## Background
We run reception and visitor services in banks, clinics and shopping centres. Our own workshop builds and repairs the equipment our teams use on site. At busy hours visitors wait with nobody to greet them. We need a wheeled humanoid robot that meets them, talks, shows information, and points or leads the way.

## Goals
- Bow by at least 25°.
- Sink by at least 60 mm with the screen kept upright, for seated visitors. Both movements should look like a person's.
- Turn, point, offer a hand, and carry 0.5 kg in each hand.
- Carry a touchscreen of at least 9 inches.
- Drive at 0.5 m/s or more.
- Work 8 hours on a charge and recharge within 5 hours.

## Constraints
- 60 robots a year, at a unit cost of about 25,000 euros.
- At most 700 mm wide and deep, 1.85 m tall and 75 kg.
- Dry indoor floors, ramps of 1:12 and thresholds of 8 mm. It must stop before a stair.
- Standing upright, it must not tip when a visitor pushes anywhere on the screen with 50 N.
- Emergency stop to ISO 13850. The body must not drop when power fails, and staff must be able to push a dead robot away.
- Gaps that close as it bows or sinks stay at 25 mm or more, the finger gap of ISO 13854.
- It backs onto our floor dock. The dock's tongue is 80 mm wide, and its contacts meet the robot 64 mm above the floor.
- Our technicians open every cover and change the battery on site with hand tools.

---

I start with a mass budget of 65 kg: about 30 kg in the base, 6 in the shin, 9 in the thigh and 22 above the hip, which overshoots slightly and will need weighing. With 0.5 kg in each hand, the hip carries 23 kg centred about 0.35 m above it. These estimates set most of the drives.

## Five places on the floor

Two driven wheels turn the robot on the spot. They need casters before and behind, and with rigid mountings the driven wheels would hang in the air at a ramp's foot. The caster wheels touch the floor at y -225 and 204 and the driven wheels at y 40. With the driven wheels at the kink of a 1:12 ramp, the front caster is 22 mm up and the line between the casters passes 8.4 mm above the kink. So the driven wheels must drop 8.4 mm.

A separate sprung arm for each wheel would allow that, but then only the casters would resist roll, with the rear pair 190 mm apart under a 1.66 m robot. I put both wheels on one 12 mm aluminium swing arm, hinged across the base. It drops 10 mm, rises 3 mm and stays stiff in roll. Two springs of 8 N/mm, squeezed by 20 mm, give 320 N. With about 8 kg of wheels and arm, the tyres bear 400 N.

The ramp asks 65 × 9.81 / 12 = 53 N. Gearless hub motors of 5 N m on a 98 mm radius give 102 N together, and their brakes hold the same. An 8 mm threshold asks 1.04 times the front caster's 150 N, or 156 N, against a peak of 245 N.

The chassis is 6 mm mild steel. Its 9 kg lies 81 mm above the floor, where mass helps against tipping. The battery stands on it under the ankle. The dock contacts sit just ahead of the rear casters, whose wheels leave the tongue 96 mm at their closest, and the contacts' face is at 64 mm.

## One leg that bows and sinks

A lifting column with a hip hinge needs one drive fewer. But it slides where a person bends, and it cannot take back the mass that a bow throws forward: 23 × 0.35 × sin 30° / 65 = 62 mm. Two legs would double the drives and add no support, since the wheels carry the robot anyway. I choose one leg with parallel axes at ankle, knee and hip, at heights of 250, 520 and 800 mm. With the hip at 40° and the knee at 10°, the torso leans 30° and the thigh, leaning back, recovers about 20 mm. With ankle and thigh at 30° either way, the body sinks (270 + 280)(1 - cos 30°) = 74 mm with the torso upright.

Torques at the limits:
- Hip: a 30° bow asks 23 × 9.81 × 0.35 × 0.5 = 39 N m, and about 73 N m with both loaded arms held out level to the front.
- Knee: fully sunk, it lies 140 mm ahead of the hip, which asks 32 N m plus 6 for the thigh.
- Ankle: the controller keeps the mass centre within 60 mm of the ankle's line to the front, which asks about 40 N m.

One actuator serves all three: 0.3 N m/A × 3.3 A × 120 × 0.73 = 87 N m, with a size 25 strain wave unit. Its brake holds 3 × 120 = 360 N m. The waist uses the same unit at 50:1 for 27 N m. It needs at most about 9 N m when the robot bows with one loaded arm held out sideways. One design for four axes keeps the cost down.

Each of the leg's three joints is a fork with the drive on one side and a ball bearing on the other. A 50 N side push at screen height makes 53 N m at the ankle. Over about 120 mm between supports that is only 440 N, so the reducer's bearing is not left to carry it alone. The leg's plates are laser-cut steel, 6 mm in the links and 10 mm in the forks at ankle and hip, with milled seats. The torso's frame is aluminium: two 4 mm spines, 100 mm apart, on doweled 10 mm cross plates. This serves the mass limit and keeps weight off the hip.

## Arms, hands and head

A level arm of 3.5 kg centred 0.25 m out, with 0.5 kg at 0.53 m, asks 11.2 N m of either shoulder axis. A smaller actuator of the same layout gives 0.13 × 1.75 × 100 × 0.65 = 14.8 N m. It has no brake, and a relay shorts its motor when power fails. Two cranked aluminium links carry the upper arm. In its plane, the driven one sees 47 MPa at the drive's 21 N m peak, against a yield of some 190; the bending across their 3 mm, from the pitch drive, is still to be worked out.

The elbow needs about 3 N m and has a 6 N m servo. The forearm twist needs under 1 and has 5. The head needs about 2 N m when it nods 15° in a 30° bow, and has 3. The neck's yaw servo, 2.4 N m, turns a shaft in two bearings of its own, so a push on the head reaches it only as torque.

A motor in every finger joint would take twelve a hand. One self-locking servo in the palm winds the tendons on a 5 mm radius: 0.8 N m gives 160 N. I estimate that four fingers hold 7 N, against 4.9 N of payload.

## Skins for sixty a year

An injection mould of some 30,000 euros would add 250 euros to each of 120 shells, so I avoid injection moulding for the covers. The large shells of base and torso are vacuum-formed ABS, trimmed on a router. Smaller covers are sintered PA12, 2.2 mm thick, with their bosses built in. Sintered halves shrink unequally: the thigh's two lower pilots, 208 mm apart, may miss by 0.66 mm. So one pilot locates in a round socket and the other in a slot, which together give 0.8 mm of room. The chest takes a 10.1 inch screen upright, 158 mm wide.

## Cables, assembly and service

Two trunk cables, 6 and 5 mm thick, climb the leg inside each joint's fold and pass the waist's 15 mm bore. The arm's lead passes an 8 mm bore in the shoulder.

Actuators are built on the bench. Casters and the drive-side ankle cheek go on the chassis first, then shin, thigh and hip from the side, each fork being closed by its bearing side. Battery and electronics follow, then swing arm, wheels and skirt, the leg's covers above the ankle, hood, torso, head and arms. For service, each half of the hood slides off sideways after four screws, and the battery comes out forward, tilted over the skirt's front edge, once the hood and the front lidar's stand are off. With the hood off, the skirt's halves slide out to the front and the back after four screws each.

## Against the brief

- Bow and sink: met, 30° and 74 mm.
- Gestures: met. The waist turns 60° either way, the shoulder lifts the arm 150° and the elbow bends 110°. One servo closes all fingers, so it points with an open hand.
- Payload: torque is met; the grip is to be tested.
- Screen: met, 10.1 inches.
- Speed: met, 360°/s on 98 mm is 0.62 m/s.
- Running time: 22.2 V × 40 Ah leaves 111 W for 8 hours. The electronics take about 60 W and the six brakes, while lifted, another 54 W. So the leg must stand on its brakes for much of the day; how much depends on the motors' own draw, which has yet to be added up; to be tested.
- Charging: 40 Ah at 10 A is 4 hours with the main switch off; the final taper is to be tested. On the dock the switch stays on: 60 W takes 2.7 A, and 40 / 7.3 = 5.5 hours, missed. There the electronics must sleep, at well under 2 A.
- Size: met, 602 mm over the elbows, 600 deep, 1,660 tall.
- Mass: budget 65 kg. The pieces may add up to 68; to be weighed, with 75 allowed.
- Ramp: drive force and foot are met, the top edge is missed. There the driven wheels would have to rise 8.4 mm and stop at 3, so a caster lifts and the robot rocks. Threshold: missed for the same rocking, and its grip is to be tested. For both, the swing arm must hang lower, as it meets the ankle's bolt heads under the chassis after some 4 mm, and its upper stop and the wheel arches must leave the wheels 8.4 mm of rise; what load that leaves the casters has to be worked out.
- Stairs: four sensors watch the floor 230 mm beyond the casters. I expect to stop in 190; to be tested.
- Push: missed. At the screen's top edge, with the rear casters turned the worst way, the front caster lifts at about 40 N. The robot rocks back some 4° onto the swing arm's stop, and from there tips at 65 × 9.81 × 0.124 / 1.31 = 60 N. A sudden push may carry it over. Two rollers just off the floor behind the rear casters, clear of the dock's tongue, must catch it; their reach and gap have to be worked out against a sudden push, ramp and threshold.
- Stop: a latching two-contact button stops the axes under power. After 0.5 s two contactors open and six brakes close. The yellow ground behind the button isn't in the model yet; conformity is to be tested.
- Power failure: the body holds, but a loaded arm sinks slowly. Whether it may is a question for the buyer; if not, the shoulders and elbows need brakes. A pull knob releases the wheel brakes by cable, without power.
- Finger gaps: met at the hip by the covers' outlines, not yet at hood and knee. At the hip, the torso's lower edge comes down on the thigh's front rim as the pelvis slides into the thigh. With the rim at 811 mm, the hip's 40° would leave about 26 mm with the waist straight, but only about 22 with it turned 60°. So the rim lies at 804, which leaves about 32 and 28, and the hip's torque is limited as well. The pelvis reaches 12° below the hip's axis in front: when the torso leans back 10°, its edge is at 800 - 115 × sin 2° = 796 mm, still 8 below the rim. Hood and knee are laid out for 25 mm with nothing over for tolerances, so the hood's opening and the shin's rear ledge must be cut back by these before release; soft aprons cover the hood's gap.
- Dock: its sizes are met; guiding the robot on, with 8 mm to spare each side, is to be tested. Covers by hand tools: met. In one piece, the skirt would come off only with the robot raised and its swing arm out, and the waist ring only with the torso off. So the router parts the skirt at the wheels; its screws lie within 65 mm of its edge and 73 mm above the floor, for an angled key. The ring is parted down its middle. With chest and back off, its four screws are reached beside the waist plate, and each half lifts 8 mm and slides out sideways. Battery: hand tools are enough, but lifting it over the skirt's edge is to be tested; if it catches there, the skirt's front half comes off first.
- Cost: not costed; the sum against 25,000 euros must be done before release. Formed and sintered covers, laser-cut plates and the shared actuator serve it.

One chip on the arm's driver board gets far too hot, which must be solved before boards are ordered. The edges of chassis and swing arm are to be broken by 0.5 mm after cutting; the model shows them sharp. Several sintered covers still have slivers to remove.

Rollers, wheel travel, the cuts at hood and knee and the stop button's yellow ground are still to be drawn; no release without them.

design.py (build123d, millimetres) builds the pieces and their assembly, and ends with product, the parts list, where each made piece names the folder of its shop programs. Its other words: bodies: what moves as one, the first standing still; joins: how the copies of a body hold; joints: a tree, each at 0 in the pose drawn; stops: copies that meet at the end of a range; couples: gears, screws, belts and cables; rolls: how it runs on the floor; springs: their two ends; cables: drawn only; order: each copy with the way it comes from, and how far; show: about six seconds of the product at work; along: threaded on before the wire is fixed; yearly: how many are made in a year; spec: the ratings, loads, sizes and flows of such a product; drives: what moves each axis; tools: tool points with their payload. Part 1 of 5:

FILE: design.py
"""The robot faces -y and its left arm is at +x. Covers and frame plates are drawn where they stand on the upright robot;
what is used more than once is drawn about its own axis."""
import math
from collections import defaultdict
from contextlib import contextmanager
from functools import cache
from types import SimpleNamespace

from build123d import *


# ================================================================ axes
WHEEL_Y, WHEEL_R, WHEEL_X, WHEEL_W = 40, 98, 213, 42
ANKLE_Z, KNEE_Z, HIP_Z, WAIST_Z = 250, 520, 800, 874
SHOULDER_X, SHOULDER_Z, SHOULDER_RISE = 186, 1299, 22
ARM_X, ELBOW_Y, ELBOW_Z, TWIST_Z, WRIST_Z = 246, -12, 1094, 1010, 884
HAND_X, KNUCKLE_Z = 249, 768
NECK_Z, NOD_Z = 1346, 1456

# ================================================================ common features
X, Y, Z = Vector(1, 0, 0), Vector(0, 1, 0), Vector(0, 0, 1)
SUB, INT = Mode.SUBTRACT, Mode.INTERSECT
CLEAR = {2: 2.4, 2.5: 2.9, 3: 3.4, 4: 4.5, 5: 5.5, 6: 6.6, 8: 9}  # ISO 273 clearance holes
PITCH = {2: 0.4, 2.5: 0.45, 3: 0.5, 4: 0.7, 5: 0.8, 6: 1, 8: 1.25}
HEAD_D = {2: 3.8, 2.5: 4.5, 3: 5.5, 4: 7, 5: 8.5, 6: 10, 8: 13}  # ISO 4762
SINK = 2.24  # ISO 10642 head, in diameters
SLIP, LEAD_IN = 0.04, 0.5  # play of a pilot, taken off the shaft; chamfer
FAR = 400  # reaches through anything


def pattern(pcd, count, start=0):
    return [(pcd / 2 * math.cos(a), pcd / 2 * math.sin(a)) for k in range(count) for a in [math.radians(start + 360 * k / count)]]


def corners(a, b):
    return [(u * a, v * b) for u in (-1, 1) for v in (-1, 1)]


def both(half):
    """An outline from its +x half."""
    return half + [(-x, y) for x, y in half[::-1] if x]


def rod(at, way, d, length):
    return Solid.make_cylinder(d / 2, length, Plane(at, z_dir=way))


def block(xs, ys, zs):
    return Solid.make_box(*(abs(b - a) for a, b in (xs, ys, zs)), Plane((min(xs), min(ys), min(zs))))


def drill(spots, way, d, depth):
    add([rod(at, way, d, depth) for at in spots], mode=SUB)


def sink(spots, way, m, depth):
    """Countersunk clearance holes."""
    drill(spots, way, CLEAR[m], depth)
    add([Solid.make_cone(SINK * m / 2, m / 2, (SINK - 1) * m / 2, Plane(at, z_dir=way)) for at in spots], mode=SUB)


def tap(holes):
    """Tapped holes, each as mouth, way, size and depth."""
    add([rod(*hole) for hole in holes], mode=SUB)


def on_z(points, z):
    return [(x, y, z) for x, y in points]


def on_y(points, y):
    return [(x, y, z) for x, z in points]


def on_x(points, x, y0=0, z0=0):
    return [(x, y0 + y, z0 + z) for y, z in points]


def shifted(spots, way, length):
    return [Vector(at) + way * length for at in spots]


def across_x(x):
    """Sketches in y and z."""
    return Plane.YZ.offset(x)


def across_y(y):
    """Sketches in x and z; its normal points to the front."""
    return Plane.XZ.offset(-y)


def turned(profile):
    """Revolves points (radius, z) about z; a third number chamfers that corner."""
    points = []
    for k, (r, z, *edge) in enumerate(profile):
        here = Vector(r, z)
        points += [here + (Vector(*p[:2]) - here).normalized() * edge[0] for p in (profile[k - 1], profile[(k + 1) % len(profile)])] if edge else [here]
    with BuildSketch(Plane.XZ) as section:
        Polygon(*points, align=None)
    revolve(section.sketch, Axis.Z)


def ring(inner, outer, z0, z1):
    turned([(inner / 2, z0), (outer / 2, z0), (outer / 2, z1), (inner / 2, z1)])


def outline(points, radius=0.0, grow=0.0):
    """A face in the xy plane with rounded corners, grown all round."""
    with BuildSketch(mode=Mode.PRIVATE) as shape:
        Polygon(*points, align=None)
        if radius:
            fillet(shape.vertices(), radius)
        if grow:
            offset(amount=grow)
    return shape.sketch.face()


def bowed(crown, side, foot, radii, grow=0.0):
    """A symmetric outline of four arcs: the heights of its crown and foot, three points down its side, and the radii of its upper and lower corners."""
    with BuildSketch(mode=Mode.PRIVATE) as shape:
        with BuildLine():
            for (x, z), middle in ((side[0], crown), (side[-1], foot)):
                ThreePointArc((-x, z), (0, middle), (x, z))
            for way in (-1, 1):
                ThreePointArc(*((way * x, z) for x, z in side))
        make_face()
        for (_, z), radius in zip(side[::2], radii):
            fillet([v for v in shape.vertices() if abs(v.Y - z) < 0.01], radius)
        if grow:
            offset(amount=grow)
    return shape.sketch.face()


def prism(face, plane, length):
    return Solid.extrude(plane * face, plane.z_dir * length)


def bend_radius(thickness):
    return thickness * (1 if thickness < 3 else 1.25)


def strip(path, thickness, width):
    """Sheet bent about y along the points (x, z) of its middle."""
    with BuildSketch(Plane.XZ) as section:
        with BuildLine():
            FilletPolyline(*path, radius=bend_radius(thickness) + thickness / 2)
        trace(line_width=thickness)
    extrude(section.sketch, width / 2, both=True)


# ================================================================ the skin
WALL, GAP, GLUE = 2.2, 1.5, 0.1  # sintered covers; running gap; bond line
HOOD_WALL, SKIRT_WALL, TORSO_WALL = 3.2, 3, 2.7  # what the formed sheets thin to

# Rows of a limb: z, middle x, half width, y of the widest line, front y, back y, fullness (2: ellipse), sag of the row at the front.
SHIN = [(292, 0, 77, 0, -62, 62, 2.8, 0), (310, 0, 87, 0, -73, 72, 2.7, 0), (333, 0, 98, 0, -83, 82, 2.6, 0), (389, 0, 115, 0, -99, 98, 2.5, 0),
        (455, 0, 121, 0, -102, 98, 2.5, 14), (486, 0, 114, 0, -101, 89, 2.65, 24), (508, 0, 98, 0, -99, 78, 3.1, 30)]
KNEE_CHEEKS = [SHIN[-1], (526, 0, 100, 0, -77, 73, 4.2, 10), (544, 0, 99, 0, -70, 66, 4.2, 0), (562, 0, 92, 0, -62, 60, 4.2, 0)]
THIGH = [(560, 0, 92, 0, -60, 59, 3.4, 0), (575, 0, 101, 0, -73, 69, 3, 0), (593, 0, 112, 0, -85, 79, 2.7, 0), (661, 0, 140, 0, -111, 105, 2.5, 0),
         (728, 0, 155, 0, -123, 119, 2.4, 0), (785, 0, 156, 0, -124, 123, 2.35, 0), (812, 0, 153, 0, -121, 121, 2.35, 0), (836, 0, 144, 0, -109, 109, 2.3, 0),
         (855, 0, 129, 0, -86, 86, 2.2, 0), (872, 0, 109, 0, -54, 54, 2.1, 0)]
HEAD = [(1407, 0, 16, -42, -54, -26, 2, 0), (1414, 0, 35, -36, -69, 2, 2.1, 0), (1432, 0, 56, -25, -83, 36, 2.3, 0), (1466, 0, 75, -12, -92, 68, 2.5, 0),
        (1515, 0, 86, 0, -96, 96, 2.6, 0), (1570, 0, 89, 5, -95, 108, 2.7, 0), (1612, 0, 88, 5, -88, 101, 2.7, 0), (1634, 0, 82, 5, -75, 86, 2.7, 0),
        (1647, 0, 65, 5, -55, 65, 2.5, 0), (1656, 0, 34, 5, -26, 37, 2.2, 0), (1660, 0, 9, 5, -4, 14, 2, 0)]
UPPER_ARM = [(1114, 246, 27, 0, -22, 22, 3.4, 0), (1124, 243, 37, 0, -25.5, 28, 3, 0), (1138, 239, 44, 0, -35.5, 37, 2.6, 0), (1160, 233, 51, 0, -44, 44, 2.4, 0),
             (1202, 225, 53, 0, -49, 49, 2.4, 0), (1247, 212, 51, 0, -52, 52, 2.5, 0), (1272, 202, 48, 0, -51, 51, 2.5, 0), (1296, 191, 40, 0, -47, 47, 2.4, 0)]
CUFF = [(TWIST_Z + 0.6, ARM_X, 54, 0, -47, 47, 2.3, 0), (1028, ARM_X, 55, 0, -47, 47, 2.4, 0), (1048, ARM_X, 54, -2, -44, 43, 2.6, 0),
        (1068, ARM_X, 50, -5, -37, 33, 2.9, 0), (1084, ARM_X, 42, -10, -30, 15, 2.9, 0)]
FOREARM = [(WRIST_Z, 244, 31, 0, -30, 30, 2.2, 0), (909, 244, 32, 0, -31, 31, 2.2, 0), (931, 246, 38, 0, -35, 35, 2.2, 0), (954, 247, 43, 0, -40, 40, 2.3, 0),
           (980, ARM_X, 49, 0, -45, 45, 2.3, 0), (TWIST_Z - 0.6, ARM_X, 54, 0, -47, 47, 2.3, 0)]
PALM = [(777, 249.5, 12, 0, -41, 41, 4.5, 0), (783, 249, 17, 0, -43, 43, 4, 0), (794, 249, 20, 0, -44, 44, 3.6, 0), (812, 247, 22, 0, -44, 43, 3.2, 0), (842, 245, 25, 0, -40, 38, 2.8, 0),
        (866, 244, 27, 0, -31, 30, 2.4, 0), (WRIST_Z, 244, 28, 0, -27, 27, 2.2, 0)]
# Barrels round the joints: distance along the axis, radius.
ANKLE_BARREL = [(0, 94), (35, 91), (62, 80), (77, 64), (83, 48)]
KNEE_BARREL = [(0, 68), (40, 66.5), (80, 61)]
PELVIS_BARREL = [(0, 115), (40, 112.5), (70, 106), (88, 98), (102, 87), (109, 72)]
SHOULDER_BALL = [(0, 49), (19, 47.5), (31, 43), (41, 35.5), (47, 27.5), (51, 19)]
ELBOW_BARREL = [(0, 32), (12, 31.8), (24, 31)]
ELBOW_CHEEKS = [(0, 35), (26, 34), (40, 30), (50, 22), (55, 12)]
# Contours of the base: half width, front y, y of the widest line, back y, fullness, then z at the front, the side and the back; the last says whether it is a crease.
HOOD_RIM_Z, SKIRT_Z = 110, 75
HOOD = [(239, -308, 0, 292, 2.7, *[HOOD_RIM_Z] * 3, False), (237, -304, 0, 289, 2.7, 128, 190, 150, False), (240, -300, 0, 284, 2.7, 146, 262, 195, False),
        (217, -289, 5, 256, 2.55, 166, 276, 222, False), (184, -279, 10, 215, 2.4, 181, 282, 232, True), (143, -270, 0, 178, 2.5, 182, 262, 240, True),
        (106, -246, -10, 140, 2.5, 215, 277, 258, True), (91, -233, -15, 118, 2.5, 256, 286, 278, True), (30, -40, -10, 20, 2, 284, 284, 284, False)]
SKIRT = [(239, -308, 0, 292, 2.7, *[HOOD_RIM_Z - 0.5] * 3, False), (236, -306, 0, 290, 2.7, *[88] * 3, False), (233, -305, 0, 288, 2.7, *[SKIRT_Z] * 3, False),
         (214, -288, 0, 271, 2.7, *[SKIRT_Z] * 3, False)]
# The torso from the crown of the chest round to the waist, as x and z: its outline, and the edge of its flat front.
TORSO_EDGE = [(0, 1387), (38, 1387), (70, 1380), (100, 1355), (122, 1323), (141, 1282), (157, 1238), (163, 1190), (153, 1145), (138, 1104), (129, 1055),
              (124, 1002), (116, 958), (97, 922), (68, 901), (34, 894), (0, 893)]
TORSO_FLAT = [(0, 1326), (28, 1325), (54, 1323), (74, 1318), (85, 1300), (89, 1268), (91, 1230), (92, 1190), (92, 1148), (92, 1106), (91, 1060),
              (88, 1015), (81, 975), (68, 948), (48, 933), (24, 928), (0, 927)]
# From the parting to the flat: share of the way in, share of the depth, crease.
TORSO_ROUND = [(0, 0, False), (0.02, 0.3, False), (0.23, 0.6, True), (0.42, 0.8, False), (0.66, 0.98, False), (1, 1, False)]
CHEST_DEPTH, CHEST_MID_Z, CHEST_LEAN, TORSO_SEAM = 103, 1130, 0.05, 0.3
BACK_DEPTH = 99 + TORSO_WALL


def even(rows, count):
    """Rows at even steps, on curves that pass through the given ones without overshoot."""
    steps = [math.hypot(b[0] - a[0], max(abs(v - u) for u, v in zip(a[1:6], b[1:6]))) for a, b in zip(rows, rows[1:])]
    rates = [[(v - u) / h for u, v in zip(a, b)] for a, b, h in zip(rows, rows[1:], steps)]
    slopes = [rates[0], *([2 * p * q / (p + q) if p * q > 0 else 0 for p, q in zip(a, b)] for a, b in zip(rates, rates[1:])), rates[-1]]
    out = []
    for i in range(count):
        s, k = i * sum(steps) / (count - 1), 0
        while k < len(steps) - 1 and s > steps[k]:
            s, k = s - steps[k], k + 1
        t, h = s / steps[k], steps[k]
        out.append([(1 + 2 * t) * (1 - t) ** 2 * a + t * (1 - t) ** 2 * h * p + t * t * (3 - 2 * t) * b + t * t * (t - 1) * h * q
                    for a, b, p, q in zip(rows[k], rows[k + 1], slopes[k], slopes[k + 1])])
    return out


def bands(rings, sharp):
    """Evenly spaced rings that flow past the given ones (Bezier) and meet those that are creases, and the places of the creases among them."""
    def ring_at(band, t):
        while len(band) > 1:
            band = [[p + (q - p) * t for p, q in zip(a, b)] for a, b in zip(band, band[1:])]
        return band[0]
    stops, out, creases, fine = [0, *(k for k, s in enumerate(sharp) if s), len(rings) - 1], [rings[0]], [], 30
    for first, last in zip(stops, stops[1:]):
        band, run = rings[first:last + 1], [0]
        trail = [ring_at(band, k / fine) for k in range(fine + 1)]
        for a, b in zip(trail, trail[1:]):
            run.append(run[-1] + sum((q - p).length for p, q in zip(a, b)))
        count = 3 * (len(band) - 1) if len(band) > 2 else 1
        for s in (run[-1] * (i + 1) / count for i in range(count)):
            k = min(sum(r < s for r in run), fine) - 1
            out.append(ring_at(band, (k + (s - run[k]) / (run[k + 1] - run[k])) / fine))
        creases.append(len(out) - 1)
    return out, creases[:-1]


def squircle(n, count):
    """Points round a unit superellipse; the first lies off both axes, where no parting runs."""
    turns = [2 * math.pi * (k + count // 8) / count for k in range(count)]
    return [(math.cos(t) * r, math.sin(t) * r) for t in turns for r in [(abs(math.cos(t)) ** n + abs(math.sin(t)) ** n) ** (-1 / n)]]


def skin(rings, creases=(), wall=0.0, shut=()):
    """A smooth solid through closed rings of points, the first and last of them flat. With wall, the room inside it, which runs 1 past each end that is not shut."""
    last, count = len(rings) - 1, len(rings[0])
    if wall:
        middles = [sum(ring, Vector()) / count for ring in rings]
        ways = [[(q - p).normalized() for p, q in zip(a, b)] for a, b in zip(rings, rings[1:])]
        normals = []
        for i, ring in enumerate(rings):
            sides = [[(ring[(k + 1) % count] - ring[k - 1]).cross(way[k]).normalized() for k in range(count)] for way in (ways[max(i - 1, 0)], ways[min(i, last - 1)])]
            normals.append([(a + b) / (1 + a.dot(b)) if i in creases else (a + b).normalized() for a, b in zip(*sides)])
        outward = math.copysign(1, normals[1][0].dot(rings[1][0] - middles[1]))
        inner = [[p - n * (wall * outward) for p, n in zip(ring, row)] for ring, row in zip(rings, normals)]
        for end in (0, -1):
            axis = (rings[end][0] - middles[end]).cross(rings[end][count // 4] - middles[end]).normalized()
            axis *= math.copysign(1, axis.dot(middles[end] - middles[-1 - end]))
            level = middles[end].dot(axis) + (-wall if end in shut else 1)
            inner[end] = [p + way * ((level - p.dot(axis)) / way.dot(axis)) for p, way in zip(inner[end], [axis] * count if end in shut else ways[end])]
        rings = inner
    wires = [Wire([Edge.make_spline(ring, periodic=True, parameters=list(range(count + 1)))]) for ring in rings]
    if not creases:
        return Solid.make_loft(wires)
    stops = [0, *creases, last]
    flanks = [face for a, b in zip(stops, stops[1:]) for face in Shell.make_loft(wires[a:b + 1]).faces()]
    return Solid(Shell([Face(wires[0]), *flanks, Face(wires[-1])])).fix()


def limb(rows, wall=0.0, shut=(), count=16, above=()):
    """A limb through its rows, and on from a crease through those above; with wall, the room in it."""
    rings = [[Vector(x + w * u, y + v * (back - y if v > 0 else y - front), z - sag * min(v, 0) ** 4) for u, v in squircle(n, 24)]
             for z, x, w, y, front, back, n, sag in even(rows, count) + (even(above, 7)[1:] if above else [])]
    return skin(rings, [count - 1] if above else (), wall, shut)


def barrel(profile, plane, wall=0.0):
    """A crowned drum about the x axis of the plane; with wall, the room in it, or the clearance round it if the wall is negative."""
    points = [Vector(-s, r) for s, r in profile[:0:-1]] + [Vector(s, r) for s, r in profile]
    ways = [(points[min(k + 1, len(points) - 1)] - points[max(k - 1, 0)]).normalized() for k in range(len(points))]
    moved = [p + Vector(t.Y, -t.X) * wall for p, t in zip(points, ways)]
    crown, half = Edge.make_spline(moved), profile[-1][0] - wall
    with BuildPart(mode=Mode.PRIVATE) as drum:
        with BuildSketch(plane):
            with BuildLine():
                add(crown)
                a, b = moved[0] - ways[0] * 9, moved[-1] + ways[-1] * 9
                Polyline(moved[0], a, (a.X, 0), (b.X, 0), b, moved[-1])
            make_face()
            Rectangle(2 * half, 400, mode=Mode.INTERSECT)
        revolve(axis=Axis(plane.origin, plane.x_dir))
    return drum.part.solid()


def pitch_plane(z, x=0, y=0):
    """x along a pitch axis; a barrel's seam lies underneath, toward the back."""
    return Plane((x, y, z), x_dir=(1, 0, 0), z_dir=(0, 1, 0.2))


def base_skin(contours, wall=0.0):
    rings = [[Vector(w * u, y + v * (back - y if v > 0 else y - front), z + v * (z_back - z_front) / 2 + v * v * ((z_back + z_front) / 2 - z)) for u, v in squircle(n, 48)]
             for w, front, y, back, n, z_front, z, z_back, _ in contours]
    return skin(*bands(rings, [c[-1] for c in contours]), wall, (-1,))


def depth_at(z, way=-1):
    """How far the flat of the chest or the back stands from the middle."""
    return CHEST_DEPTH + CHEST_LEAN * (z - CHEST_MID_Z) if way < 0 else BACK_DEPTH


@cache
def torso_skin(way, wall=0.0):
    """The chest (way -1) or the back (1)."""
    def round_trip(half):
        ring = half + [(-x, z) for x, z in half[-2:0:-1]]
        return ring[11:] + ring[:11]
    rings = [[Vector(x + (u - x) * s, way * (TORSO_SEAM * (1 - h) + h * depth_at(z + (v - z) * s, way)), z + (v - z) * s)
              for (x, z), (u, v) in zip(round_trip(TORSO_EDGE), round_trip(TORSO_FLAT))] for s, h, _ in TORSO_ROUND]
    return skin(*bands(rings, [r[2] for r in TORSO_ROUND]), wall, (-1,))


SHOULDER_PLANE = Plane((SHOULDER_X, 0, SHOULDER_Z), x_dir=(0, 1, 0), z_dir=(1, 0, 0.3))
ELBOW_PLANE = pitch_plane(ELBOW_Z, ARM_X, ELBOW_Y)


@cache
def hood_skin(wall=0.0):
    return base_skin(HOOD, wall)


@cache
def skirt_skin(wall=0.0):
    return base_skin(SKIRT, wall)


@cache
def shin_skin(wall=0.0):
    return limb(SHIN, wall, count=18, above=KNEE_CHEEKS)


@cache
def thigh_skin(wall=0.0):
    return limb(THIGH, wall, count=20)


@cache
def head_skin(wall=0.0):
    return limb(HEAD, wall, (0, -1), count=28)


def hollow(outer, room, solid=()):
    """A shell, with the bosses and pads that stay solid inside it."""
    return outer.cut(room.cut(*solid) if solid else room)


def largest(shape):
    return max(shape.solids(), key=lambda s: s.bounding_box(optimal=False).diagonal)


# Screws through covers: each sits in a well on a floor of SEAT; the halves of a cover are joined by 2.9 tapping screws in piloted bosses.
SEAT, BOSS_D, TAPPING_PILOT, TAPPING_DEPTH, PILOT_D, PILOT_H = 3, 9.5, 2.2, 9, 6, 1.2
PILOT_SOCKET_D, PILOT_SOCKET_H = PILOT_D + 0.3, PILOT_H + 0.2
SCREW_SLOT, SLOT_TRAVEL, WIDE_SPAN, WIDE_WELL = 3.6, 1, 180, 7


def posts(spots, way, m=3):
    return [rod(at, way, HEAD_D[m] + 4, FAR) for at in spots]


def wells(spots, way, m=3, seat=SEAT):
    """Screw holes in posts that stand on the spots."""
    return [cut for at in map(Vector, spots) for cut in (rod(at - way, way, CLEAR[m], seat + 2), rod(at + way * seat, way, HEAD_D[m] + 0.9, FAR))]


def bosses(spots, way):
    return [rod(Vector(at) - way * FAR, way, BOSS_D, 2 * FAR) for at in spots]


def lower_pair(spots):
    """The two bosses of a cover that have pilots."""
    return sorted(spots, key=lambda at: at[2])[:2]


def join_heads(spots, way):
    """In the half that takes the screws' heads: wells, and sockets for the other half's pilots.
    The first pilot locates in a round socket; the second only clocks, in a slot. The other screws pass slots too, and every slot points at the first pilot."""
    first, second = lower_pair(spots)
    planes = {at: Plane(Vector(at) - way, x_dir=Vector(at) - Vector(first), z_dir=way) for at in spots if at != first}
    far_heights = [at[2] for at in spots if math.dist(first, at) > WIDE_SPAN]
    add([rod(Vector(at) + way * (SEAT + PILOT_H), way, WIDE_WELL if at[2] in far_heights else HEAD_D[3] + 0.9, FAR) for at in spots], mode=SUB)
    drill([Vector(first) - way], way, PILOT_SOCKET_D, PILOT_SOCKET_H + 1)
    drill([first], way, CLEAR[3], SEAT + PILOT_H + 1)
    milled_slot(planes[second], PILOT_SOCKET_D + SLOT_TRAVEL, PILOT_SOCKET_D, PILOT_SOCKET_H + 1)
    for plane in planes.values():
        milled_slot(plane, SCREW_SLOT + SLOT_TRAVEL, SCREW_SLOT, SEAT + PILOT_H + 2)


def join_threads(spots, way):
    """In the half that the screws cut into: pilots and core holes."""
    add([rod(Vector(at) - way, way, PILOT_D, PILOT_H + 1) for at in lower_pair(spots)])
    drill([Vector(at) + way * PILOT_H for at in spots], -way, TAPPING_PILOT, TAPPING_DEPTH + PILOT_H + 1)


def side_of(way, at):
    """All that lies beyond the plane through at."""
    return rod(at, way, 12 * FAR, 2 * FAR)


# ================================================================ standard parts
BEARINGS = {"6805": (25, 37, 7, 28.8), "6803": (17, 26, 5, 19.9), "6802": (15, 24, 5, 17.9), "6801": (12, 21, 5, 14.9)}  # bore, outside, width, inner ring
BUTTON_HEAD = {3: (5.7, 1.65), 4: (7.6, 2.2)}  # ISO 7380
PAN_HEAD = {2.2: (4.2, 1.8), 2.9: (5.5, 2.4)}
SPACER_D, SPACER_H, BOARD_T = 5.5, 8, 1.6


def hex_socket(m, top, flats):
    with BuildSketch(Plane.XY.offset(top)) as socket:
        RegularPolygon(flats / 2, 6, major_radius=False)
    extrude(socket.sketch, -0.45 * m, mode=SUB)


def shank(m, length):
    return [(0, -length), (m / 2, -length, 0.12 * m)]


@cache
def make_cap_screw(m, length):
    with BuildPart() as screw:
        turned([*shank(m, length), (m / 2, 0), (HEAD_D[m] / 2, 0), (HEAD_D[m] / 2, m, 0.09 * m), (0, m)])
        hex_socket(m, m, {2: 1.5, 2.5: 2, 3: 2.5, 4: 3, 5: 4, 6: 5, 8: 6}[m])
    return screw.part


@cache
def make_countersunk_screw(m, length):
    with BuildPart() as screw:
        turned([*shank(m, length), (m / 2, -(SINK - 1) * m / 2), (SINK * m / 2, 0), (0, 0)])
        hex_socket(m, 0, {3: 2, 4: 2.5, 5: 3, 6: 4}[m])
    return screw.part


@cache
def make_button_screw(m, length):
    d, h = BUTTON_HEAD[m]
    with BuildPart() as screw:
        turned([*shank(m, length), (m / 2, 0), (d / 2, 0), (d / 2, 0.15 * h), (0.4 * d, 0.65 * h), (0.24 * d, h), (0, h)])
        hex_socket(m * 0.7, h, {3: 2, 4: 2.5}[m])
    return screw.part


@cache
def make_tapping_screw(d, length):
    head, h = PAN_HEAD[d]
    with BuildPart() as screw:
        turned([(0, -length), (0.1 * d, -length), (d / 2, 0.8 * d - length), (d / 2, 0), (head / 2, 0), (head / 2, h, 0.4 * h), (0, h)])
        with Locations((0, 0, h)):
            Box(d, 0.2 * d, h, mode=SUB)
            Box(0.2 * d, d, h, mode=SUB)
    return screw.part


@cache
def make_bearing_inner(name):
    bore, _, width, race = BEARINGS[name]
    with BuildPart() as part:
        ring(bore, race, 0, width)
    return part.part


@cache
def make_bearing_outer(name):
    _, outside, width, race = BEARINGS[name]
    with BuildPart() as part:
        turned([(race / 2 + 0.1, 0.3), (outside / 2 - 1.9, 0.3), (outside / 2 - 1.9, 0), (outside / 2, 0), (outside / 2, width), (outside / 2 - 1.9, width),
                (outside / 2 - 1.9, width - 0.3), (race / 2 + 0.1, width - 0.3)])
    return part.part


@cache
def make_spacer(length):
    with BuildPart() as spacer:
        ring(3.2, SPACER_D, 0, length)
    return spacer.part


STUD_LENGTH, PILLAR_THREAD, BUSH_LENGTH = 4, 12, {12: 6, 15: 2, 18: 3, 21: 4.5}


@cache
def make_pillar(length):
    """Hexagon pillar, M4 stud below and M4 hole above."""
    with BuildPart() as pillar:
        with BuildSketch():
            RegularPolygon(3.5, 6, major_radius=False)
        extrude(amount=length)
        add(rod((0, 0, 0), -Z, 4, STUD_LENGTH))
        tap([((0, 0, length), -Z, 4, PILLAR_THREAD)])
    return pillar.part


@cache
def make_pin(length):
    with BuildPart() as pin:
        turned([(0, 0), (1.5, 0, 0.3), (1.5, length, 0.3), (0, length)])
    return pin.part


DOWEL_D, DOWEL_L, DOWEL_OUT, DOWEL_DEPTH, DOWEL_FIT = 4, 10, 4, 8, 0.02  # ISO 2338; so much tight in the piece that holds it, and so much loose in the other
DOWEL_PRESS, DOWEL_SLIP, DOWEL_SLOT = DOWEL_D - DOWEL_FIT, DOWEL_D + DOWEL_FIT, 5  # the slot forgives 0.5 in the pitch of a pair


def dowel_holes(spots, way, d=DOWEL_D, depth=DOWEL_DEPTH):
    """Blind and reamed; they end in the drill's point."""
    drill(spots, way, d - DOWEL_FIT, depth)
    add([Solid.make_cone((d - DOWEL_FIT) / 2, 0, 0.3 * d, Plane(at, z_dir=way)) for at in shifted(spots, way, depth)], mode=SUB)


def milled_slot(plane, length, width, depth):
    with BuildSketch(plane) as slot:
        SlotOverall(length, width)
    extrude(slot.sketch, depth, mode=SUB)


def dowel_seats(pair, way, depth):
    """The first dowel of a pair locates in a reamed hole; the second only clocks, in a slot that points at the first."""
    first, second = map(Vector, pair)
    drill([first], way, DOWEL_SLIP, depth)
    milled_slot(Plane(second, x_dir=second - first, z_dir=way), DOWEL_SLOT, DOWEL_SLIP, depth)


@cache
def make_dowel(d=DOWEL_D, length=DOWEL_L):
    with BuildPart() as pin:
        turned([(0, 0), (d / 2, 0, 0.1 * d), (d / 2, length, 0.1 * d), (0, length)])
    return pin.part


@cache
def make_set_screw(m, length):
    with BuildPart() as screw:
        turned([*shank(m, length), (m / 2, 0), (0, 0)])
        hex_socket(m, 0, m / 2)
    return screw.part


@cache
def make_cable_bush(d):
    """Lines a hole of diameter d, with its collar on z = 0; it is slit, and goes in after the plugs have passed. The slit is left out"""
    with BuildPart() as bush:
        turned([(d / 2 - 1, 1, 0.5), (d / 2 + 1.5, 1), (d / 2 + 1.5, 0), (d / 2 - SLIP, 0), (d / 2 - SLIP, -BUSH_LENGTH[d], 0.3), (d / 2 - 1, -BUSH_LENGTH[d])])
    return bush.part


EAR_T, EAR_REACH = 4, 7


def ear_holes(size):
    return [(0, way * (size[1] / 2 + EAR_REACH)) for way in (-1, 1)]


def make_cased_unit(size):
    """A bought unit in its case, with two ears for M4 and a keyed socket on top."""
    w, l, h = size
    with BuildPart() as unit:
        with BuildSketch():
            RectangleRounded(w, l, 3)
        extrude(amount=h)
        with BuildSketch():
            SlotCenterToCenter(l + 2 * EAR_REACH, 12, rotation=90)
        extrude(amount=EAR_T)
        drill(on_z(ear_holes(size), 0), Z, CLEAR[4], EAR_T)
        add(block((-w / 4, w / 4), (-4, 4), (h - 5, h)), mode=SUB)
    return unit.part


NUT_T = 3


def panel_part(thread, collar, height, depth):
    """A bought part for a round hole in a panel, whose face is z = 0."""
    with BuildPart() as part:
        turned([(0, -depth), (thread / 2 - 1, -depth), (thread / 2 - 1, -12), (thread / 2, -12), (thread / 2, 0), (collar / 2, 0), (collar / 2, 2.5),
                (0.35 * collar, 2.5), (0.35 * collar, height, 0.6), (0, height)])
    return part.part


@cache
def make_panel_nut(thread):
    with BuildPart() as nut:
        with BuildSketch():
            RegularPolygon(thread / 2 + 1.5, 6, major_radius=False)
            Circle(thread / 2, mode=SUB)
        extrude(amount=-NUT_T)
    return nut.part


def make_sleeve(d, bore, length):
    with BuildPart() as sleeve:
        turned([(bore / 2, 0), (d / 2 - SLIP, 0), (d / 2 - SLIP, length), (bore / 2, length)])
    return sleeve.part


def board(size, holes):
    with BuildPart() as bare:
        with BuildSketch():
            RectangleRounded(*size, 3)
            with Locations(*holes):
                Circle(1.6, mode=SUB)
        extrude(amount=BOARD_T)
    return bare.part


# z = 0 is the output face; depths count back from it. From front to back: strain wave unit, housing with the frameless motor, end cap, brake, encoders, board, cover.
def actuator(**sizes):
    a = SimpleNamespace(**sizes)
    a.journal, a.seat, a.width, _ = BEARINGS[a.bearing]
    a.flange = a.ring + 4
    a.wall = a.ring + 1 + a.width
    a.stator = a.wall + 2
    a.end = a.stator + a.stator_length + 3
    a.cap = a.end + a.width + 1
    a.encoder = a.cap + a.brake
    a.board = a.encoder + SPACER_H
    a.room = a.board + BOARD_T + 9
    a.port, a.stub = -a.board - BOARD_T / 2, a.journal - 0.5
    a.track, a.rotor_chip, a.output_chip = a.encoder + 5.5, a.stub / 2 + 4, a.bore / 2 + 3.6  # the face of both magnet tracks, and the radii of their chips
    a.output_holes, a.mount_holes, a.housing_holes = pattern(a.output_pcd, a.output_count), pattern(a.pcd, 6), pattern(a.pcd, 4, 45)
    a.cover_holes, a.lead_hole = pattern((a.barrel_d + a.stator_d) / 2, 3, 60), pattern(a.register - 7, 1, 150)
    return a


BODY = actuator(name="Body", output_d=64, output_pcd=50, output_count=6, output_m=6, spigot_d=30, spigot_h=3, nose_d=80, nose=8, ring_d=107, ring=32, pcd=96, housing_m=4,
                recess_d=70, barrel_d=88, stator_d=76, stator_bore=44, stator_length=19, rotor_bore=28, bearing="6805", shaft_bore=19, tube_d=18, bore=15, flat=1,
                brake=14, register=70, cover_m=3, board_d=66, window=(16, 24), plug_angle=33, board_holes=pattern(50, 3, 60), track_d=42, poles=20, output_poles=4)
ARM = actuator(name="Arm", output_d=40, output_pcd=26, output_count=8, output_m=3, spigot_d=12, spigot_h=2, nose_d=54, nose=10, ring_d=73, ring=20, pcd=66, housing_m=3,
               recess_d=46, barrel_d=59, stator_d=48, stator_bore=29, stator_length=15, rotor_bore=17.5, bearing="6802", shaft_bore=11, tube_d=10, bore=8, flat=0.7,
               brake=0, register=48, cover_m=2.5, board_d=46, window=(12, 20), board_holes=pattern(37, 2, 90), track_d=28.5, poles=14, output_poles=2)
FACE_GAP, BRAKE_D = 2, 58  # the output face stands proud of the nose
END_ROOM = 0.3  # behind the rotor's rear bearing, so that the end cap seats on the housing and not on that bearing
LEAD_HOLE_D, LEAD_BORE, SLEEVE_L = 4.2, 3.2, 10  # the motor's leads pass the end cap in a sleeve
ARM_SOCKET = (14.7, 5.15)  # the middle of one of the two supply sockets on the arm's board
ARM_MOTOR_PLUG = 7  # from that sleeve along x to the mouth of their socket, under the arm's board
COVER_FLANGE, ARM_COVER_END, ARM_PIVOT_BEARING = 3, 7, "6801"


def ring_taps(a):
    mounts = [((x, y, -a.nose), -Z, 5, 12) for x, y in a.mount_holes] if a is BODY else []
    return mounts + [((x, y, -a.ring), Z, a.housing_m, 9) for x, y in a.housing_holes]


def output_taps(a):
    return [((x, y, 0), -Z, a.output_m, a.ring / 2 - 2) for x, y in a.output_holes]


def keyed_bore(a, z0, z1):
    """A bore that the shaft's flat drives."""
    add(rod((0, 0, z0), Z, a.stub + SLIP, z1 - z0) - block((a.stub / 2 - a.flat + SLIP / 2, a.stub), (-a.stub, a.stub), (z0, z1)), mode=SUB)


@cache
def make_reducer_ring(size):
    """Circular spline and the outer race of the crossed-roller bearing, with its lip seal."""
    a = ACTUATORS[size]
    with BuildPart() as part:
        turned([(a.output_d / 2 + 0.1, -FACE_GAP), (a.nose_d / 2 - SLIP / 2, -FACE_GAP, LEAD_IN), (a.nose_d / 2 - SLIP / 2, -a.nose), (a.ring_d / 2, -a.nose),
                (a.ring_d / 2, -a.ring), (a.recess_d / 2, -a.ring), (a.recess_d / 2, 2.5 - a.ring), (a.output_d / 2 + 0.1, 2.5 - a.ring)])
        tap(ring_taps(a))
    return part.part


@cache
def make_reducer_output(size):
    """Output flange and flexspline cup."""
    a = ACTUATORS[size]
    with BuildPart() as part:
        turned([(a.bore / 2, a.spigot_h), (a.spigot_d / 2 - SLIP / 2, a.spigot_h, LEAD_IN), (a.spigot_d / 2 - SLIP / 2, 0), (a.output_d / 2, 0), (a.output_d / 2, 3 - a.ring),
                (a.output_d / 2 - 1, 3 - a.ring), (a.output_d / 2 - 1, -a.ring / 2), (a.tube_d / 2 + SLIP / 2, -a.ring / 2), (a.tube_d / 2 + SLIP / 2, -2), (a.bore / 2, -2)])
        tap(output_taps(a))
    return part.part


@cache
def make_wave_generator(size):
    a = ACTUATORS[size]
    with BuildPart() as part:
        add(rod((0, 0, 3 - a.ring), Z, a.output_d - 2.2, a.ring / 2 - 4))
        keyed_bore(a, -a.ring, 0)
    return part.part


def housing(a):
    with BuildPart() as part:
        turned([(a.seat / 2 - 1.5, 2 - a.ring), (a.recess_d / 2 - SLIP / 2, 2 - a.ring, LEAD_IN), (a.recess_d / 2 - SLIP / 2, -a.ring), (a.ring_d / 2, -a.ring),
                (a.ring_d / 2, -a.flange, LEAD_IN), (a.barrel_d / 2 - SLIP / 2, -a.flange), (a.barrel_d / 2 - SLIP / 2, -a.end, LEAD_IN), (a.stator_d / 2, -a.end, LEAD_IN),
                (a.stator_d / 2, -a.stator), (a.stator_d / 2 - 2, -a.stator), (a.stator_d / 2 - 2, -a.wall), (a.seat / 2, -a.wall, LEAD_IN), (a.seat / 2, a.width - a.wall),
                (a.seat / 2 - 1.5, a.width - a.wall)])
        drill(on_z(a.housing_holes, -a.ring), -Z, CLEAR[a.housing_m], a.flange - a.ring)
        tap([((x, y, -a.end), Z, a.cover_m, 10) for x, y in a.cover_holes])
    return part.part


def end_cap(a):
    with BuildPart() as part:
        turned([(a.seat / 2, 2 - a.end, LEAD_IN), (a.stator_d / 2 - SLIP / 2, 2 - a.end, LEAD_IN), (a.stator_d / 2 - SLIP / 2, -a.end), (a.barrel_d / 2 - 0.1, -a.end),
                (a.barrel_d / 2 - 0.1, 2 - a.cap), (a.register / 2 - SLIP / 2, 2 - a.cap), (a.register / 2 - SLIP / 2, -a.cap, LEAD_IN), (a.seat / 2 - 1.5, -a.cap),
                (a.seat / 2 - 1.5, 2 - a.end - a.width - END_ROOM), (a.seat / 2, 2 - a.end - a.width - END_ROOM)])
        drill(on_z(a.cover_holes, 2 - a.cap), Z, CLEAR[a.cover_m], a.cap - a.end - 2)
        drill(on_z(a.lead_hole, -a.cap), Z, LEAD_HOLE_D, a.cap - a.end + 2)
        tap([((x, y, -a.cap), Z, 3, a.cap - a.end + 2) for x, y in a.board_holes])
    return part.part


def rotor_shaft(a):
    front, back, rear_journal = -a.ring / 2 - 1, -a.encoder - 3, 2 - a.end
    with BuildPart() as part:
        turned([(a.shaft_bore / 2, front), (a.stub / 2, front, 0.3), (a.stub / 2, 2.5 - a.ring), (a.journal / 2, 1.5 - a.ring), (a.journal / 2, -a.wall),
                (a.rotor_bore / 2 - SLIP / 2, -a.wall, 0.2), (a.rotor_bore / 2 - SLIP / 2, rear_journal, 0.2), (a.journal / 2, rear_journal), (a.journal / 2, 1.5 - a.cap),
                (a.stub / 2, 0.5 - a.cap), (a.stub / 2, back, 0.3), (a.shaft_bore / 2, back)])
        for zs in shaft_flats(a):
            add(block((a.stub / 2 - a.flat, a.stub), (-a.stub, a.stub), zs), mode=SUB)
    return part.part


def shaft_flats(a):
    """Flats that drive the wave generator, and the brake disc and encoder ring."""
    return [(2.5 - a.ring, -a.ring / 2 - 1), (0.5 - a.cap, -a.encoder - 3)]


def output_tube(a):
    """Guards the cable in the bore, and brings the output's angle back to the board."""
    with BuildPart() as part:
        ring(a.bore, a.tube_d, -a.track, -2)
    return part.part


@cache
def make_stator(size):
    a = ACTUATORS[size]
    z0, z1, r0, r1 = -a.stator, -a.stator - a.stator_length, a.stator_bore / 2, a.stator_d / 2 - SLIP / 2
    with BuildPart() as part:
        turned([(r0, z0), (r1, z0), (r1, z1 + 4), (r1 - 2, z1 + 4), (r1 - 2, z1, 1.5), (r0 + 1, z1, 1.5), (r0 + 1, z1 + 4), (r0, z1 + 4)])
    return part.part


@cache
def make_rotor(size):
    a = ACTUATORS[size]
    with BuildPart() as part:
        ring(a.rotor_bore, a.stator_bore - 1, 3 - a.stator - a.stator_length, -a.stator)
    return part.part


@cache
def make_rotor_encoder(size):
    """A steel hub whose rim is the magnet track, with as many poles as the motor; its chip lies under the rim's inner edge."""
    a = ACTUATORS[size]
    with BuildPart() as part:
        add(rod((0, 0, -a.encoder - 3), Z, a.track_d, 2.5))
        ring(2 * a.rotor_chip, a.track_d, -a.track, -a.encoder - 3)
        keyed_bore(a, -a.board, 0)
    return part.part


@cache
def make_output_encoder(size):
    """Its chip lies under its outer edge, away from the rotor's track. One pair of poles spans the joint's whole range; a pole's edge is at the chip when the joint is at 0."""
    a = ACTUATORS[size]
    with BuildPart() as part:
        ring(a.tube_d + SLIP, 2 * a.output_chip, -a.track, 2 - a.track)
    return part.part


def make_brake_magnet():
    a, slot = BODY, -BODY.cap - 2.5
    with BuildPart() as part:
        turned([(16, -a.cap), (BRAKE_D / 2, -a.cap), (BRAKE_D / 2, -a.encoder), (16, -a.encoder), (16, slot - 2.2), (22, slot - 2.2), (22, slot), (16, slot)])
        drill(on_z(a.board_holes, -a.cap), -Z, CLEAR[3], a.brake)
    return part.part


def make_brake_disc():
    a, slot = BODY, -BODY.cap - 2.6
    with BuildPart() as part:
        turned([(0, -a.cap - 0.5), (15, -a.cap - 0.5), (15, slot), (21.5, slot), (21.5, slot - 2), (15, slot - 2), (15, slot - 7), (0, slot - 7)])
        keyed_bore(a, -a.board, 0)
    return part.part


def driver_board(a):
    with BuildPart() as bare:
        with BuildSketch():
            Circle(a.board_d / 2)
            Circle(a.bore / 2, mode=SUB)
            with Locations(*[(x, -y) for x, y in a.board_holes]):
                Circle(1.6, mode=SUB)
        extrude(amount=BOARD_T)
    return bare.part


def plug_window(a):
    """Milled across the cover's side: the bus sockets stand in it, and are plugged from outside when the drive is shut and mounted."""
    width, floor = a.window
    add(block((floor, a.barrel_d), (-a.barrel_d, a.barrel_d), (a.port - width / 2, a.port + width / 2)), mode=SUB)


def make_body_cover():
    a, r = BODY, BODY.register / 2 + 0.15
    with BuildPart() as part:
        turned([(r, 2 - a.cap, 0.4), (a.barrel_d / 2, 2 - a.cap), (a.barrel_d / 2, 2 - a.cap - COVER_FLANGE), (r + 2, 2 - a.cap - COVER_FLANGE), (r + 2, -a.room - 2, 1),
                (a.bore / 2, -a.room - 2), (a.bore / 2, -a.room), (r, -a.room)])
        drill(on_z(a.cover_holes, 2 - a.cap), -Z, CLEAR[a.cover_m], COVER_FLANGE)
        plug_window(a)
    return part.part


def make_arm_cover():
    """Also seats the bearing of the upper arm's rear cheek."""
    a, (_, seat, width, _) = ARM, BEARINGS[ARM_PIVOT_BEARING]
    end = -a.room - ARM_COVER_END
    with BuildPart() as part:
        turned([(a.register / 2, 2 - a.cap, LEAD_IN), (a.barrel_d / 2 - 0.1, 2 - a.cap), (a.barrel_d / 2 - 0.1, end, LEAD_IN), (seat / 2, end, LEAD_IN), (seat / 2, end + width),
                (seat / 2 - 1.5, end + width), (seat / 2 - 1.5, -a.room), (a.register / 2, -a.room)])
        drill(on_z(a.cover_holes, 2 - a.cap), -Z, CLEAR[a.cover_m], -end)
        plug_window(a)
    return part.part


def make_body_housing():
    return housing(BODY)


def make_arm_housing():
    return housing(ARM)


def make_body_end_cap():
    return end_cap(BODY)


def make_arm_end_cap():
    return end_cap(ARM)


def make_body_rotor_shaft():
    return rotor_shaft(BODY)

def make_arm_rotor_shaft():
    return rotor_shaft(ARM)


def make_body_output_tube():
    return output_tube(BODY)


def make_arm_output_tube():
    return output_tube(ARM)


def make_body_driver_board():
    return driver_board(BODY)


def make_arm_driver_board():
    return driver_board(ARM)


ACTUATORS = {a.name: a for a in (BODY, ARM)}

# ================================================================ bus servos
# A square case about z with its middle at the origin; one horn on top, or one at each end.
HORN_D, HORN_H, HORN_HOLES, SIDE_HOLES = 31, 3, pattern(24, 4, 45), corners(6, 12)
SERVOS = {"Elbow": SimpleNamespace(side=42, length=62, round=8, horns=(1, -1), foot=[(y, z) for y in (0, 10) for z in (-12, 12)]),
          "Twist": SimpleNamespace(side=42, length=48, round=8, horns=(1,), end=(-1, corners(14, 14))),
          "Nod": SimpleNamespace(side=38, length=44, round=5, horns=(1, -1), foot=SIDE_HOLES),
          "Pan": SimpleNamespace(side=38, length=44, round=5, horns=(1,), end=(1, corners(14, 14)))}


def case_taps(name):
    s, holes = SERVOS[name], []
    if name == "Elbow":
        holes += [((way * s.side / 2, y, z), X * -way, 3, 8) for way in (-1, 1) for y, z in SIDE_HOLES]
    if name == "Twist":
        holes += [((way * s.side / 2, y, 0), X * -way, 3, 8) for way in (-1, 1) for y in (-12, 12)]
    if len(s.horns) == 2:
        return holes + [((x, s.side / 2, z), -Y, 3, 9) for x, z in s.foot]
    return holes + [((x, y, s.end[0] * s.length / 2), Z * -s.end[0], 3, 9) for x, y in s.end[1]]


def horn_taps(name):
    s = SERVOS[name]
    return [((x, y, way * (s.length / 2 + HORN_H)), Z * -way, 3, 7) for way in s.horns for x, y in HORN_HOLES]


def horn_profile(s, play):
    top = s.length / 2
    end = [(5 + play, top - 5 - play), (HORN_D / 2 + play, top - 5 - play), (HORN_D / 2 + play, top + HORN_H), (0, top + HORN_H)]
    return ([(r, -z) for r, z in end[::-1]] if len(s.horns) == 2 else [(0, -play), (5 + play, -play)]) + end


@cache
def make_servo_case(name):
    s = SERVOS[name]
    with BuildPart() as room:
        turned(horn_profile(s, 0.1))
    with BuildPart() as case:
        with BuildSketch():
            RectangleRounded(s.side, s.side, s.round)
        extrude(amount=s.length / 2, both=True)
        add(room.part, mode=SUB)
        tap(case_taps(name))
    return case.part


@cache
def make_servo_horn(name):
    with BuildPart() as horn:
        turned(horn_profile(SERVOS[name], 0))
        tap(horn_taps(name))
    return horn.part


# ================================================================ base
CHASSIS_Z, CHASSIS_T = SKIRT_Z + SKIRT_WALL, 6
DECK_Z = CHASSIS_Z + CHASSIS_T
CHASSIS_EDGE = [(45, -282), (100, -266), (165, -212), (194, -155), (209, -80), (209, 90), (170, 192), (105, 248), (45, 264)]
CASTERS, CASTER_R, CASTER_TRAIL, CASTER_HOLES = [(0, -243), (-95, 186), (95, 186)], 26, 18, corners(19, 19)
BRACKET_X, BRACKET_T, BRACKET_BOLTS, AXLE_D, AXLE_HOLES = 184, 20, (-14, 14), 16, corners(22, 7)
# The robot stands on its three rigid casters. Both drive wheels ride on one swing arm under the chassis, which two springs press to the floor and which is stiff against roll.
SWING_Y, SWING_Z, SWING_T, SWING_X, SWING_LEG, SWING_BEAM = -120, 62, 12, 130, 40, 40  # its hinge; the outer face and the width of its legs; half the depth of its beam
SWING_PIN, SWING_PIN_DEPTH, SWING_BUSH = (6, 30), 19, (8, 10, 12, 1)  # ISO 2338; the bush's diameter and length, and its collar's
SWING_LUG, SWING_LUG_BOLTS, SWING_PLAY = (12, 44, 25), (-15, 15), 0.15
SWING_LUG_X = SWING_X + SWING_PLAY + SWING_BUSH[3] + SWING_LUG[0] / 2
BRACKET_NECK, BRACKET_HEAD, BRACKET_TOP, NOTCH_X = 30, 44, 126, 177  # a bracket's neck passes a notch in the chassis, and its head and foot are the arm's stops
DROOP_GAP, BUMP_GAP = 13, 4  # at those stops: a wheel drops 10 and rises 3. The foot of a 1:12 ramp asks a drop of 8.4, and a caster on a threshold of 10 asks 6.2
SPRING_X, SPRING_WIRE, SPRING_D, SPRING_COILS, SPRING_FREE = BRACKET_X + BRACKET_T / 2, 2.5, 19, 11, 78  # 8 N/mm, and 160 N as fitted
SPRING_BAR, SPRING_PILLARS = (20, 130, 6), [(0, -58), (0, 58)]
RELEASE_ARM, RELEASE_X, RELEASE_DEPTH = (14, 40), 4, 34  # the seat of a brake's release cable on its hub motor, and that cable from the flange's face; the release button behind its panel
HUB_D, CAP_D, CAP_H, CAP_HOLES = 156, 148, 26, pattern(116, 3, 90)
TREAD, TREAD_COUNT = (5, 2.5, 18), 30  # the notches in the tyre's shoulders
BATTERY, BATTERY_Y, STRAP_T, STRAP_W, STRAP_FOOT = (128, 290, 86), 7, 2, 40, 24
PAD, PAD_GAP = (250, 36, 3), 2  # the strap squeezes its foam by a third
BATTERY_SOCKET = (-42, 118)
LIDAR_Y, LIDAR_Z, LIDAR_SIDE, LIDAR_H, LIDAR_HOLES, REAR_LIDAR_Y = -197, 239, 58, 70, corners(17, 12), 228
STAND_X, STAND_T, STAND_W, STAND_FOOT = 33, 3, 44, 26
PILLARS, REAR_PILLAR, PILLAR_H, HOOD_SEAM = [(203, -68), (184, -150)], (22, 188), 100, 0.3
HOOD_PILLARS = both([*PILLARS, REAR_PILLAR])
SPRING_L = DECK_Z + PILLAR_H - BRACKET_TOP
POWER_BOARD, POWER_AT = (90, 150), (128, -72)
POWER_SOCKETS = {"supply": (-30, 52), "contactor": (24, 52), "wheels": (-27, 4), "leg": (-2, 4), "trunk": (22, 4), "leg signals": (-4, -12), "trunk logic": (14, -12), "relay": (32, -26),
                 "computer": (-25, -60), "lamps": (0, -60)}
POWER_HOLES = corners(POWER_BOARD[0] / 2 - 5, POWER_BOARD[1] / 2 - 5)
CONTACTOR, CONTACTORS = (52, 44, 56), [(126, 52), (126, 124)]
UNITS = {"Safety relay": ((23, 60, 70), (168, 128)), "Wheel driver": ((64, 110, 30), (-114, 62)), "Braking resistor": ((28, 50, 16), (-166, 128)), "Base computer": ((84, 100, 28), (-126, -92))}
DOCK, DOCK_AT, DOCK_CABLE, CABLE_HOLE = (24, 60, 14), (0, 135), (-29, 165), 12  # the robot backs onto the dock's tongue, which passes between the rear casters
PANEL_X, PANEL_Y, PANEL_Z, PANEL_W, PANEL_T, SWITCH_D, SOCKET_D = 68, 246, 130, 64, 2, 12, 16
PANEL_PARTS, PANEL_FEET = (-15, 15), [(x, -15) for x in (-20, 20)]
SKIRT_SCREWS = [(x, y) for x in (-176, 176) for y in (-40, 125)] + [(x, y) for x in (-70, 70) for y in (-250, 249)]
SPOT_D, SPOT = 9, 0.6  # a spot face for a screw's head on formed sheet
# The drop sensors look out and down through the windows, at the floor 230 beyond the casters and ahead of the tyres' tracks
WINDOW_X, WINDOW_Z, WINDOW, DROP_SENSOR, DROP_FOOT = 155, 131, (38, 27), (32, 15, 8), [(-9, 40), (9, 40)]
DROP_X, DROP_Z, DROP_FRONT_Y, DROP_REAR_Y, DROP_TILT, DROP_TOE = 152, 136, -243, 230, 30, 25
DROP_STANDS = [Pos(way * DROP_X, y, DECK_Z) * Rot(0, 0, way * turn) for y, turn in ((DROP_FRONT_Y, DROP_TOE), (DROP_REAR_Y, 180 - DROP_TOE)) for way in (-1, 1)]
DROP_FACE = Pos(0, 0, DROP_Z - DECK_Z) * Rot(DROP_TILT, 0, 0)  # in its stand; it looks along -y
LAMPS, LAMP, LAMP_LENGTH = {"Hood": (73, -299, 131), "Skirt": (45, -304, 89)}, (47, 9.5), 16
BEACON, BEACON_Z = (29, 13, 14), HOOD_RIM_Z - 7  # the one in the nose finds the dock, and one in the tail guides the robot onto it
LUG_X, LUG_Y, LUG_Z = 234, -82, 124  # the seat of the screw that ties the hood to the skirt before each wheel
ANKLE_OPENING = [(31, -160), (44, -139), (88, -120), (107, -70), (106, -10), (99, 44), (80, 76), (38, 93)]
APRON_EDGE, APRON_T, APRON_LAP = [(19, -148), (19, -112), (50, -106), (75, -84), (85, -62), (85, 50), (70, 76), (38, 93)], 2, 10

# Side plates of the leg, by their inner x: each link's plates lie outside those of the link that carries the drive.
PLATE_T, CHEEK_T = 6, 10
THIGH_X = 50
SHIN_X = THIGH_X + PLATE_T + FACE_GAP
CHEEK_X = SHIN_X + PLATE_T + FACE_GAP
CHEEK_BOLTS, CHEEK_DOWELS = (-57, -19, 19, 57), (-38, 38)


def strap_path():
    y, z, t = BATTERY[1] / 2 + STRAP_T / 2, BATTERY[2] + PAD_GAP + STRAP_T / 2, STRAP_T / 2
    return [(-y - STRAP_FOOT, t), (-y, t), (-y, z), (y, z), (y, t), (y + STRAP_FOOT, t)]


def stand_path():
    z, t = LIDAR_Z - DECK_Z - STAND_T / 2, STAND_T / 2
    return [(-LIDAR_SIDE / 2, z), (STAND_X, z), (STAND_X, t), (STAND_X + STAND_FOOT, t)]


def panel_path():
    return [(-24, PANEL_T / 2), (-PANEL_T / 2, PANEL_T / 2), (-PANEL_T / 2, PANEL_Z - DECK_Z + 16)]


STRAP_HOLES = [(way * (BATTERY[1] / 2 + 17), y) for way in (-1, 1) for y in (-10, 10)]
STAND_HOLES = [(STAND_X + 17, way * 13) for way in (-1, 1)]


def moved(points, x, y):
    return [(x + u, y + v) for u, v in points]


def cheek_dowels(x, foot, ys):
    return [(x + CHEEK_T / 2, y, foot) for y in ys]


def make_chassis():
    m4 = SKIRT_SCREWS + HOOD_PILLARS + both(moved(PANEL_FEET, PANEL_X, PANEL_Y)) + moved(STAND_HOLES, 0, LIDAR_Y) + [(y, BATTERY_Y + x) for x, y in STRAP_HOLES]
    m4 += [hole for size, at in (*UNITS.values(), *((CONTACTOR, at) for at in CONTACTORS)) for hole in moved(ear_holes(size), *at)]
    m4 += [(DOCK_AT[0] + y, DOCK_AT[1]) for _, y in ear_holes(DOCK)] + [(p.X, p.Y) for frame in DROP_STANDS for at in DROP_FOOT for p in [(frame * Pos(*at)).position]]
    m5 = [hole for at in CASTERS for hole in moved(CASTER_HOLES, *at)] + [(way * (CHEEK_X + CHEEK_T / 2), y) for way in (-1, 1) for y in CHEEK_BOLTS]
    m4 += both(moved(SPRING_PILLARS, SPRING_X, WHEEL_Y))
    with BuildPart() as chassis:
        with BuildSketch(Plane.XY.offset(CHASSIS_Z)):
            add(outline(both(CHASSIS_EDGE), 40))
            add([rounded(80, 2 * BRACKET_NECK + 8, 3, way * (NOTCH_X + 40), WHEEL_Y) for way in (-1, 1)], mode=SUB)
            with Locations(DOCK_CABLE):
                Circle(CABLE_HOLE / 2, mode=SUB)
        extrude(amount=CHASSIS_T)
        tap([(at, -Z, 4, CHASSIS_T) for at in on_z(m4, DECK_Z)] + [(at, -Z, 3, CHASSIS_T) for at in on_z(moved(POWER_HOLES, *POWER_AT), DECK_Z)])
        drill(on_z(m5, DECK_Z), -Z, CLEAR[5], CHASSIS_T)
        dowel_seats(cheek_dowels(CHEEK_X, DECK_Z, CHEEK_DOWELS), -Z, CHASSIS_T)
        drill(on_z(moved(LIDAR_HOLES, 0, REAR_LIDAR_Y), DECK_Z), -Z, CLEAR[3], CHASSIS_T)
        tap([((way * SWING_LUG_X, SWING_Y + y, CHASSIS_Z), Z, 5, CHASSIS_T) for way in (-1, 1) for y in SWING_LUG_BOLTS])
    return chassis.part


def make_wheel_bracket():
    """About the axle; z points outward from its inner face."""
    foot, bump, droop, top = (z - WHEEL_R for z in (SWING_Z + SWING_T / 2, CHASSIS_Z - BUMP_GAP, DECK_Z + DROOP_GAP, BRACKET_TOP))
    with BuildPart() as bracket:
        with BuildSketch() as side:
            Polygon(*both([(SWING_BEAM, foot), (SWING_BEAM, bump), (BRACKET_NECK, bump), (BRACKET_NECK, droop), (BRACKET_HEAD, droop), (BRACKET_HEAD, droop + 14), (SPRING_D, top)]), align=None)
            fillet([v for v in side.vertices() if abs(abs(v.X) - BRACKET_NECK) < 0.01], 2)
        extrude(amount=BRACKET_T)
        drill([(0, 0, 0)], Z, AXLE_D, BRACKET_T)
        drill(on_z(AXLE_HOLES, 0), Z, CLEAR[5], BRACKET_T)
        tap([((x, foot, BRACKET_T / 2), Y, 6, 18) for x in BRACKET_BOLTS] + [((0, top, BRACKET_T / 2), -Y, 8, 14)])
    return bracket.part


def bracket_bolts(side):
    return [(side * SPRING_X, WHEEL_Y + y, SWING_Z - SWING_T / 2) for y in BRACKET_BOLTS]


def make_swing_arm():
    end, nose, inner = BRACKET_X + BRACKET_T, SWING_Y - SWING_T, SWING_X - SWING_LEG
    front, back = WHEEL_Y - SWING_BEAM, WHEEL_Y + SWING_BEAM
    with BuildPart() as arm:
        with BuildSketch(Plane.XY.offset(SWING_Z)) as plan:
            Polygon(*both([(inner - 20, front), (inner, nose), (SWING_X, nose), (SWING_X, front), (end, front), (end, back)]), align=None)
            fillet([v for v in plan.vertices() if abs(v.Y - front) < 0.01 and abs(v.X) < end - 1], 20)
            fillet([v for v in plan.vertices() if abs(v.Y - nose) < 0.01], 4)
        extrude(amount=SWING_T / 2, both=True)
        for side in (-1, 1):
            sink(bracket_bolts(side), Z, 6, SWING_T)
            dowel_holes([(side * SWING_X, SWING_Y, SWING_Z)], X * -side, SWING_PIN[0], SWING_PIN_DEPTH)
    return arm.part


def make_swing_lug():
    """Hangs under the chassis; the origin lies on the hinge."""
    top = CHASSIS_Z - SWING_Z
    with BuildPart() as lug:
        with Locations((0, 0, top)):
            Box(*SWING_LUG, align=(Align.CENTER, Align.CENTER, Align.MAX))
        drill([(-SWING_LUG[0] / 2, 0, 0)], X, SWING_BUSH[0], SWING_LUG[0])
        drill([(0, y, top) for y in SWING_LUG_BOLTS], -Z, CLEAR[5], SWING_LUG[2])
    return lug.part


def make_swing_bush():
    """z = 0 is the face of the lug, in whose reamed hole it is 0.04 tight."""
    (bore, length, collar, t), r = SWING_BUSH, SWING_PIN[0] / 2 + SLIP / 2
    d = bore + 0.04
    with BuildPart() as bush:
        turned([(r, t, 0.3), (collar / 2, t), (collar / 2, 0), (d / 2, 0), (d / 2, t - length, 0.3), (r, t - length)])
    return bush.part


def make_wheel_spring():
    with BuildPart() as spring:
        ring(SPRING_D - 2 * SPRING_WIRE, SPRING_D, 0, SPRING_L)
    return spring.part


def make_spring_bar():
    """Its two screws draw it down onto its pillars against the spring, which sits round a screw's head at each end."""
    w, length, t = SPRING_BAR
    with BuildPart() as bar:
        with BuildSketch():
            RectangleRounded(w, length, 4)
        extrude(amount=t)
        drill(on_z(SPRING_PILLARS, 0), Z, CLEAR[4], t)
        tap([((0, 0, 0), Z, 8, t)])
    return bar.part
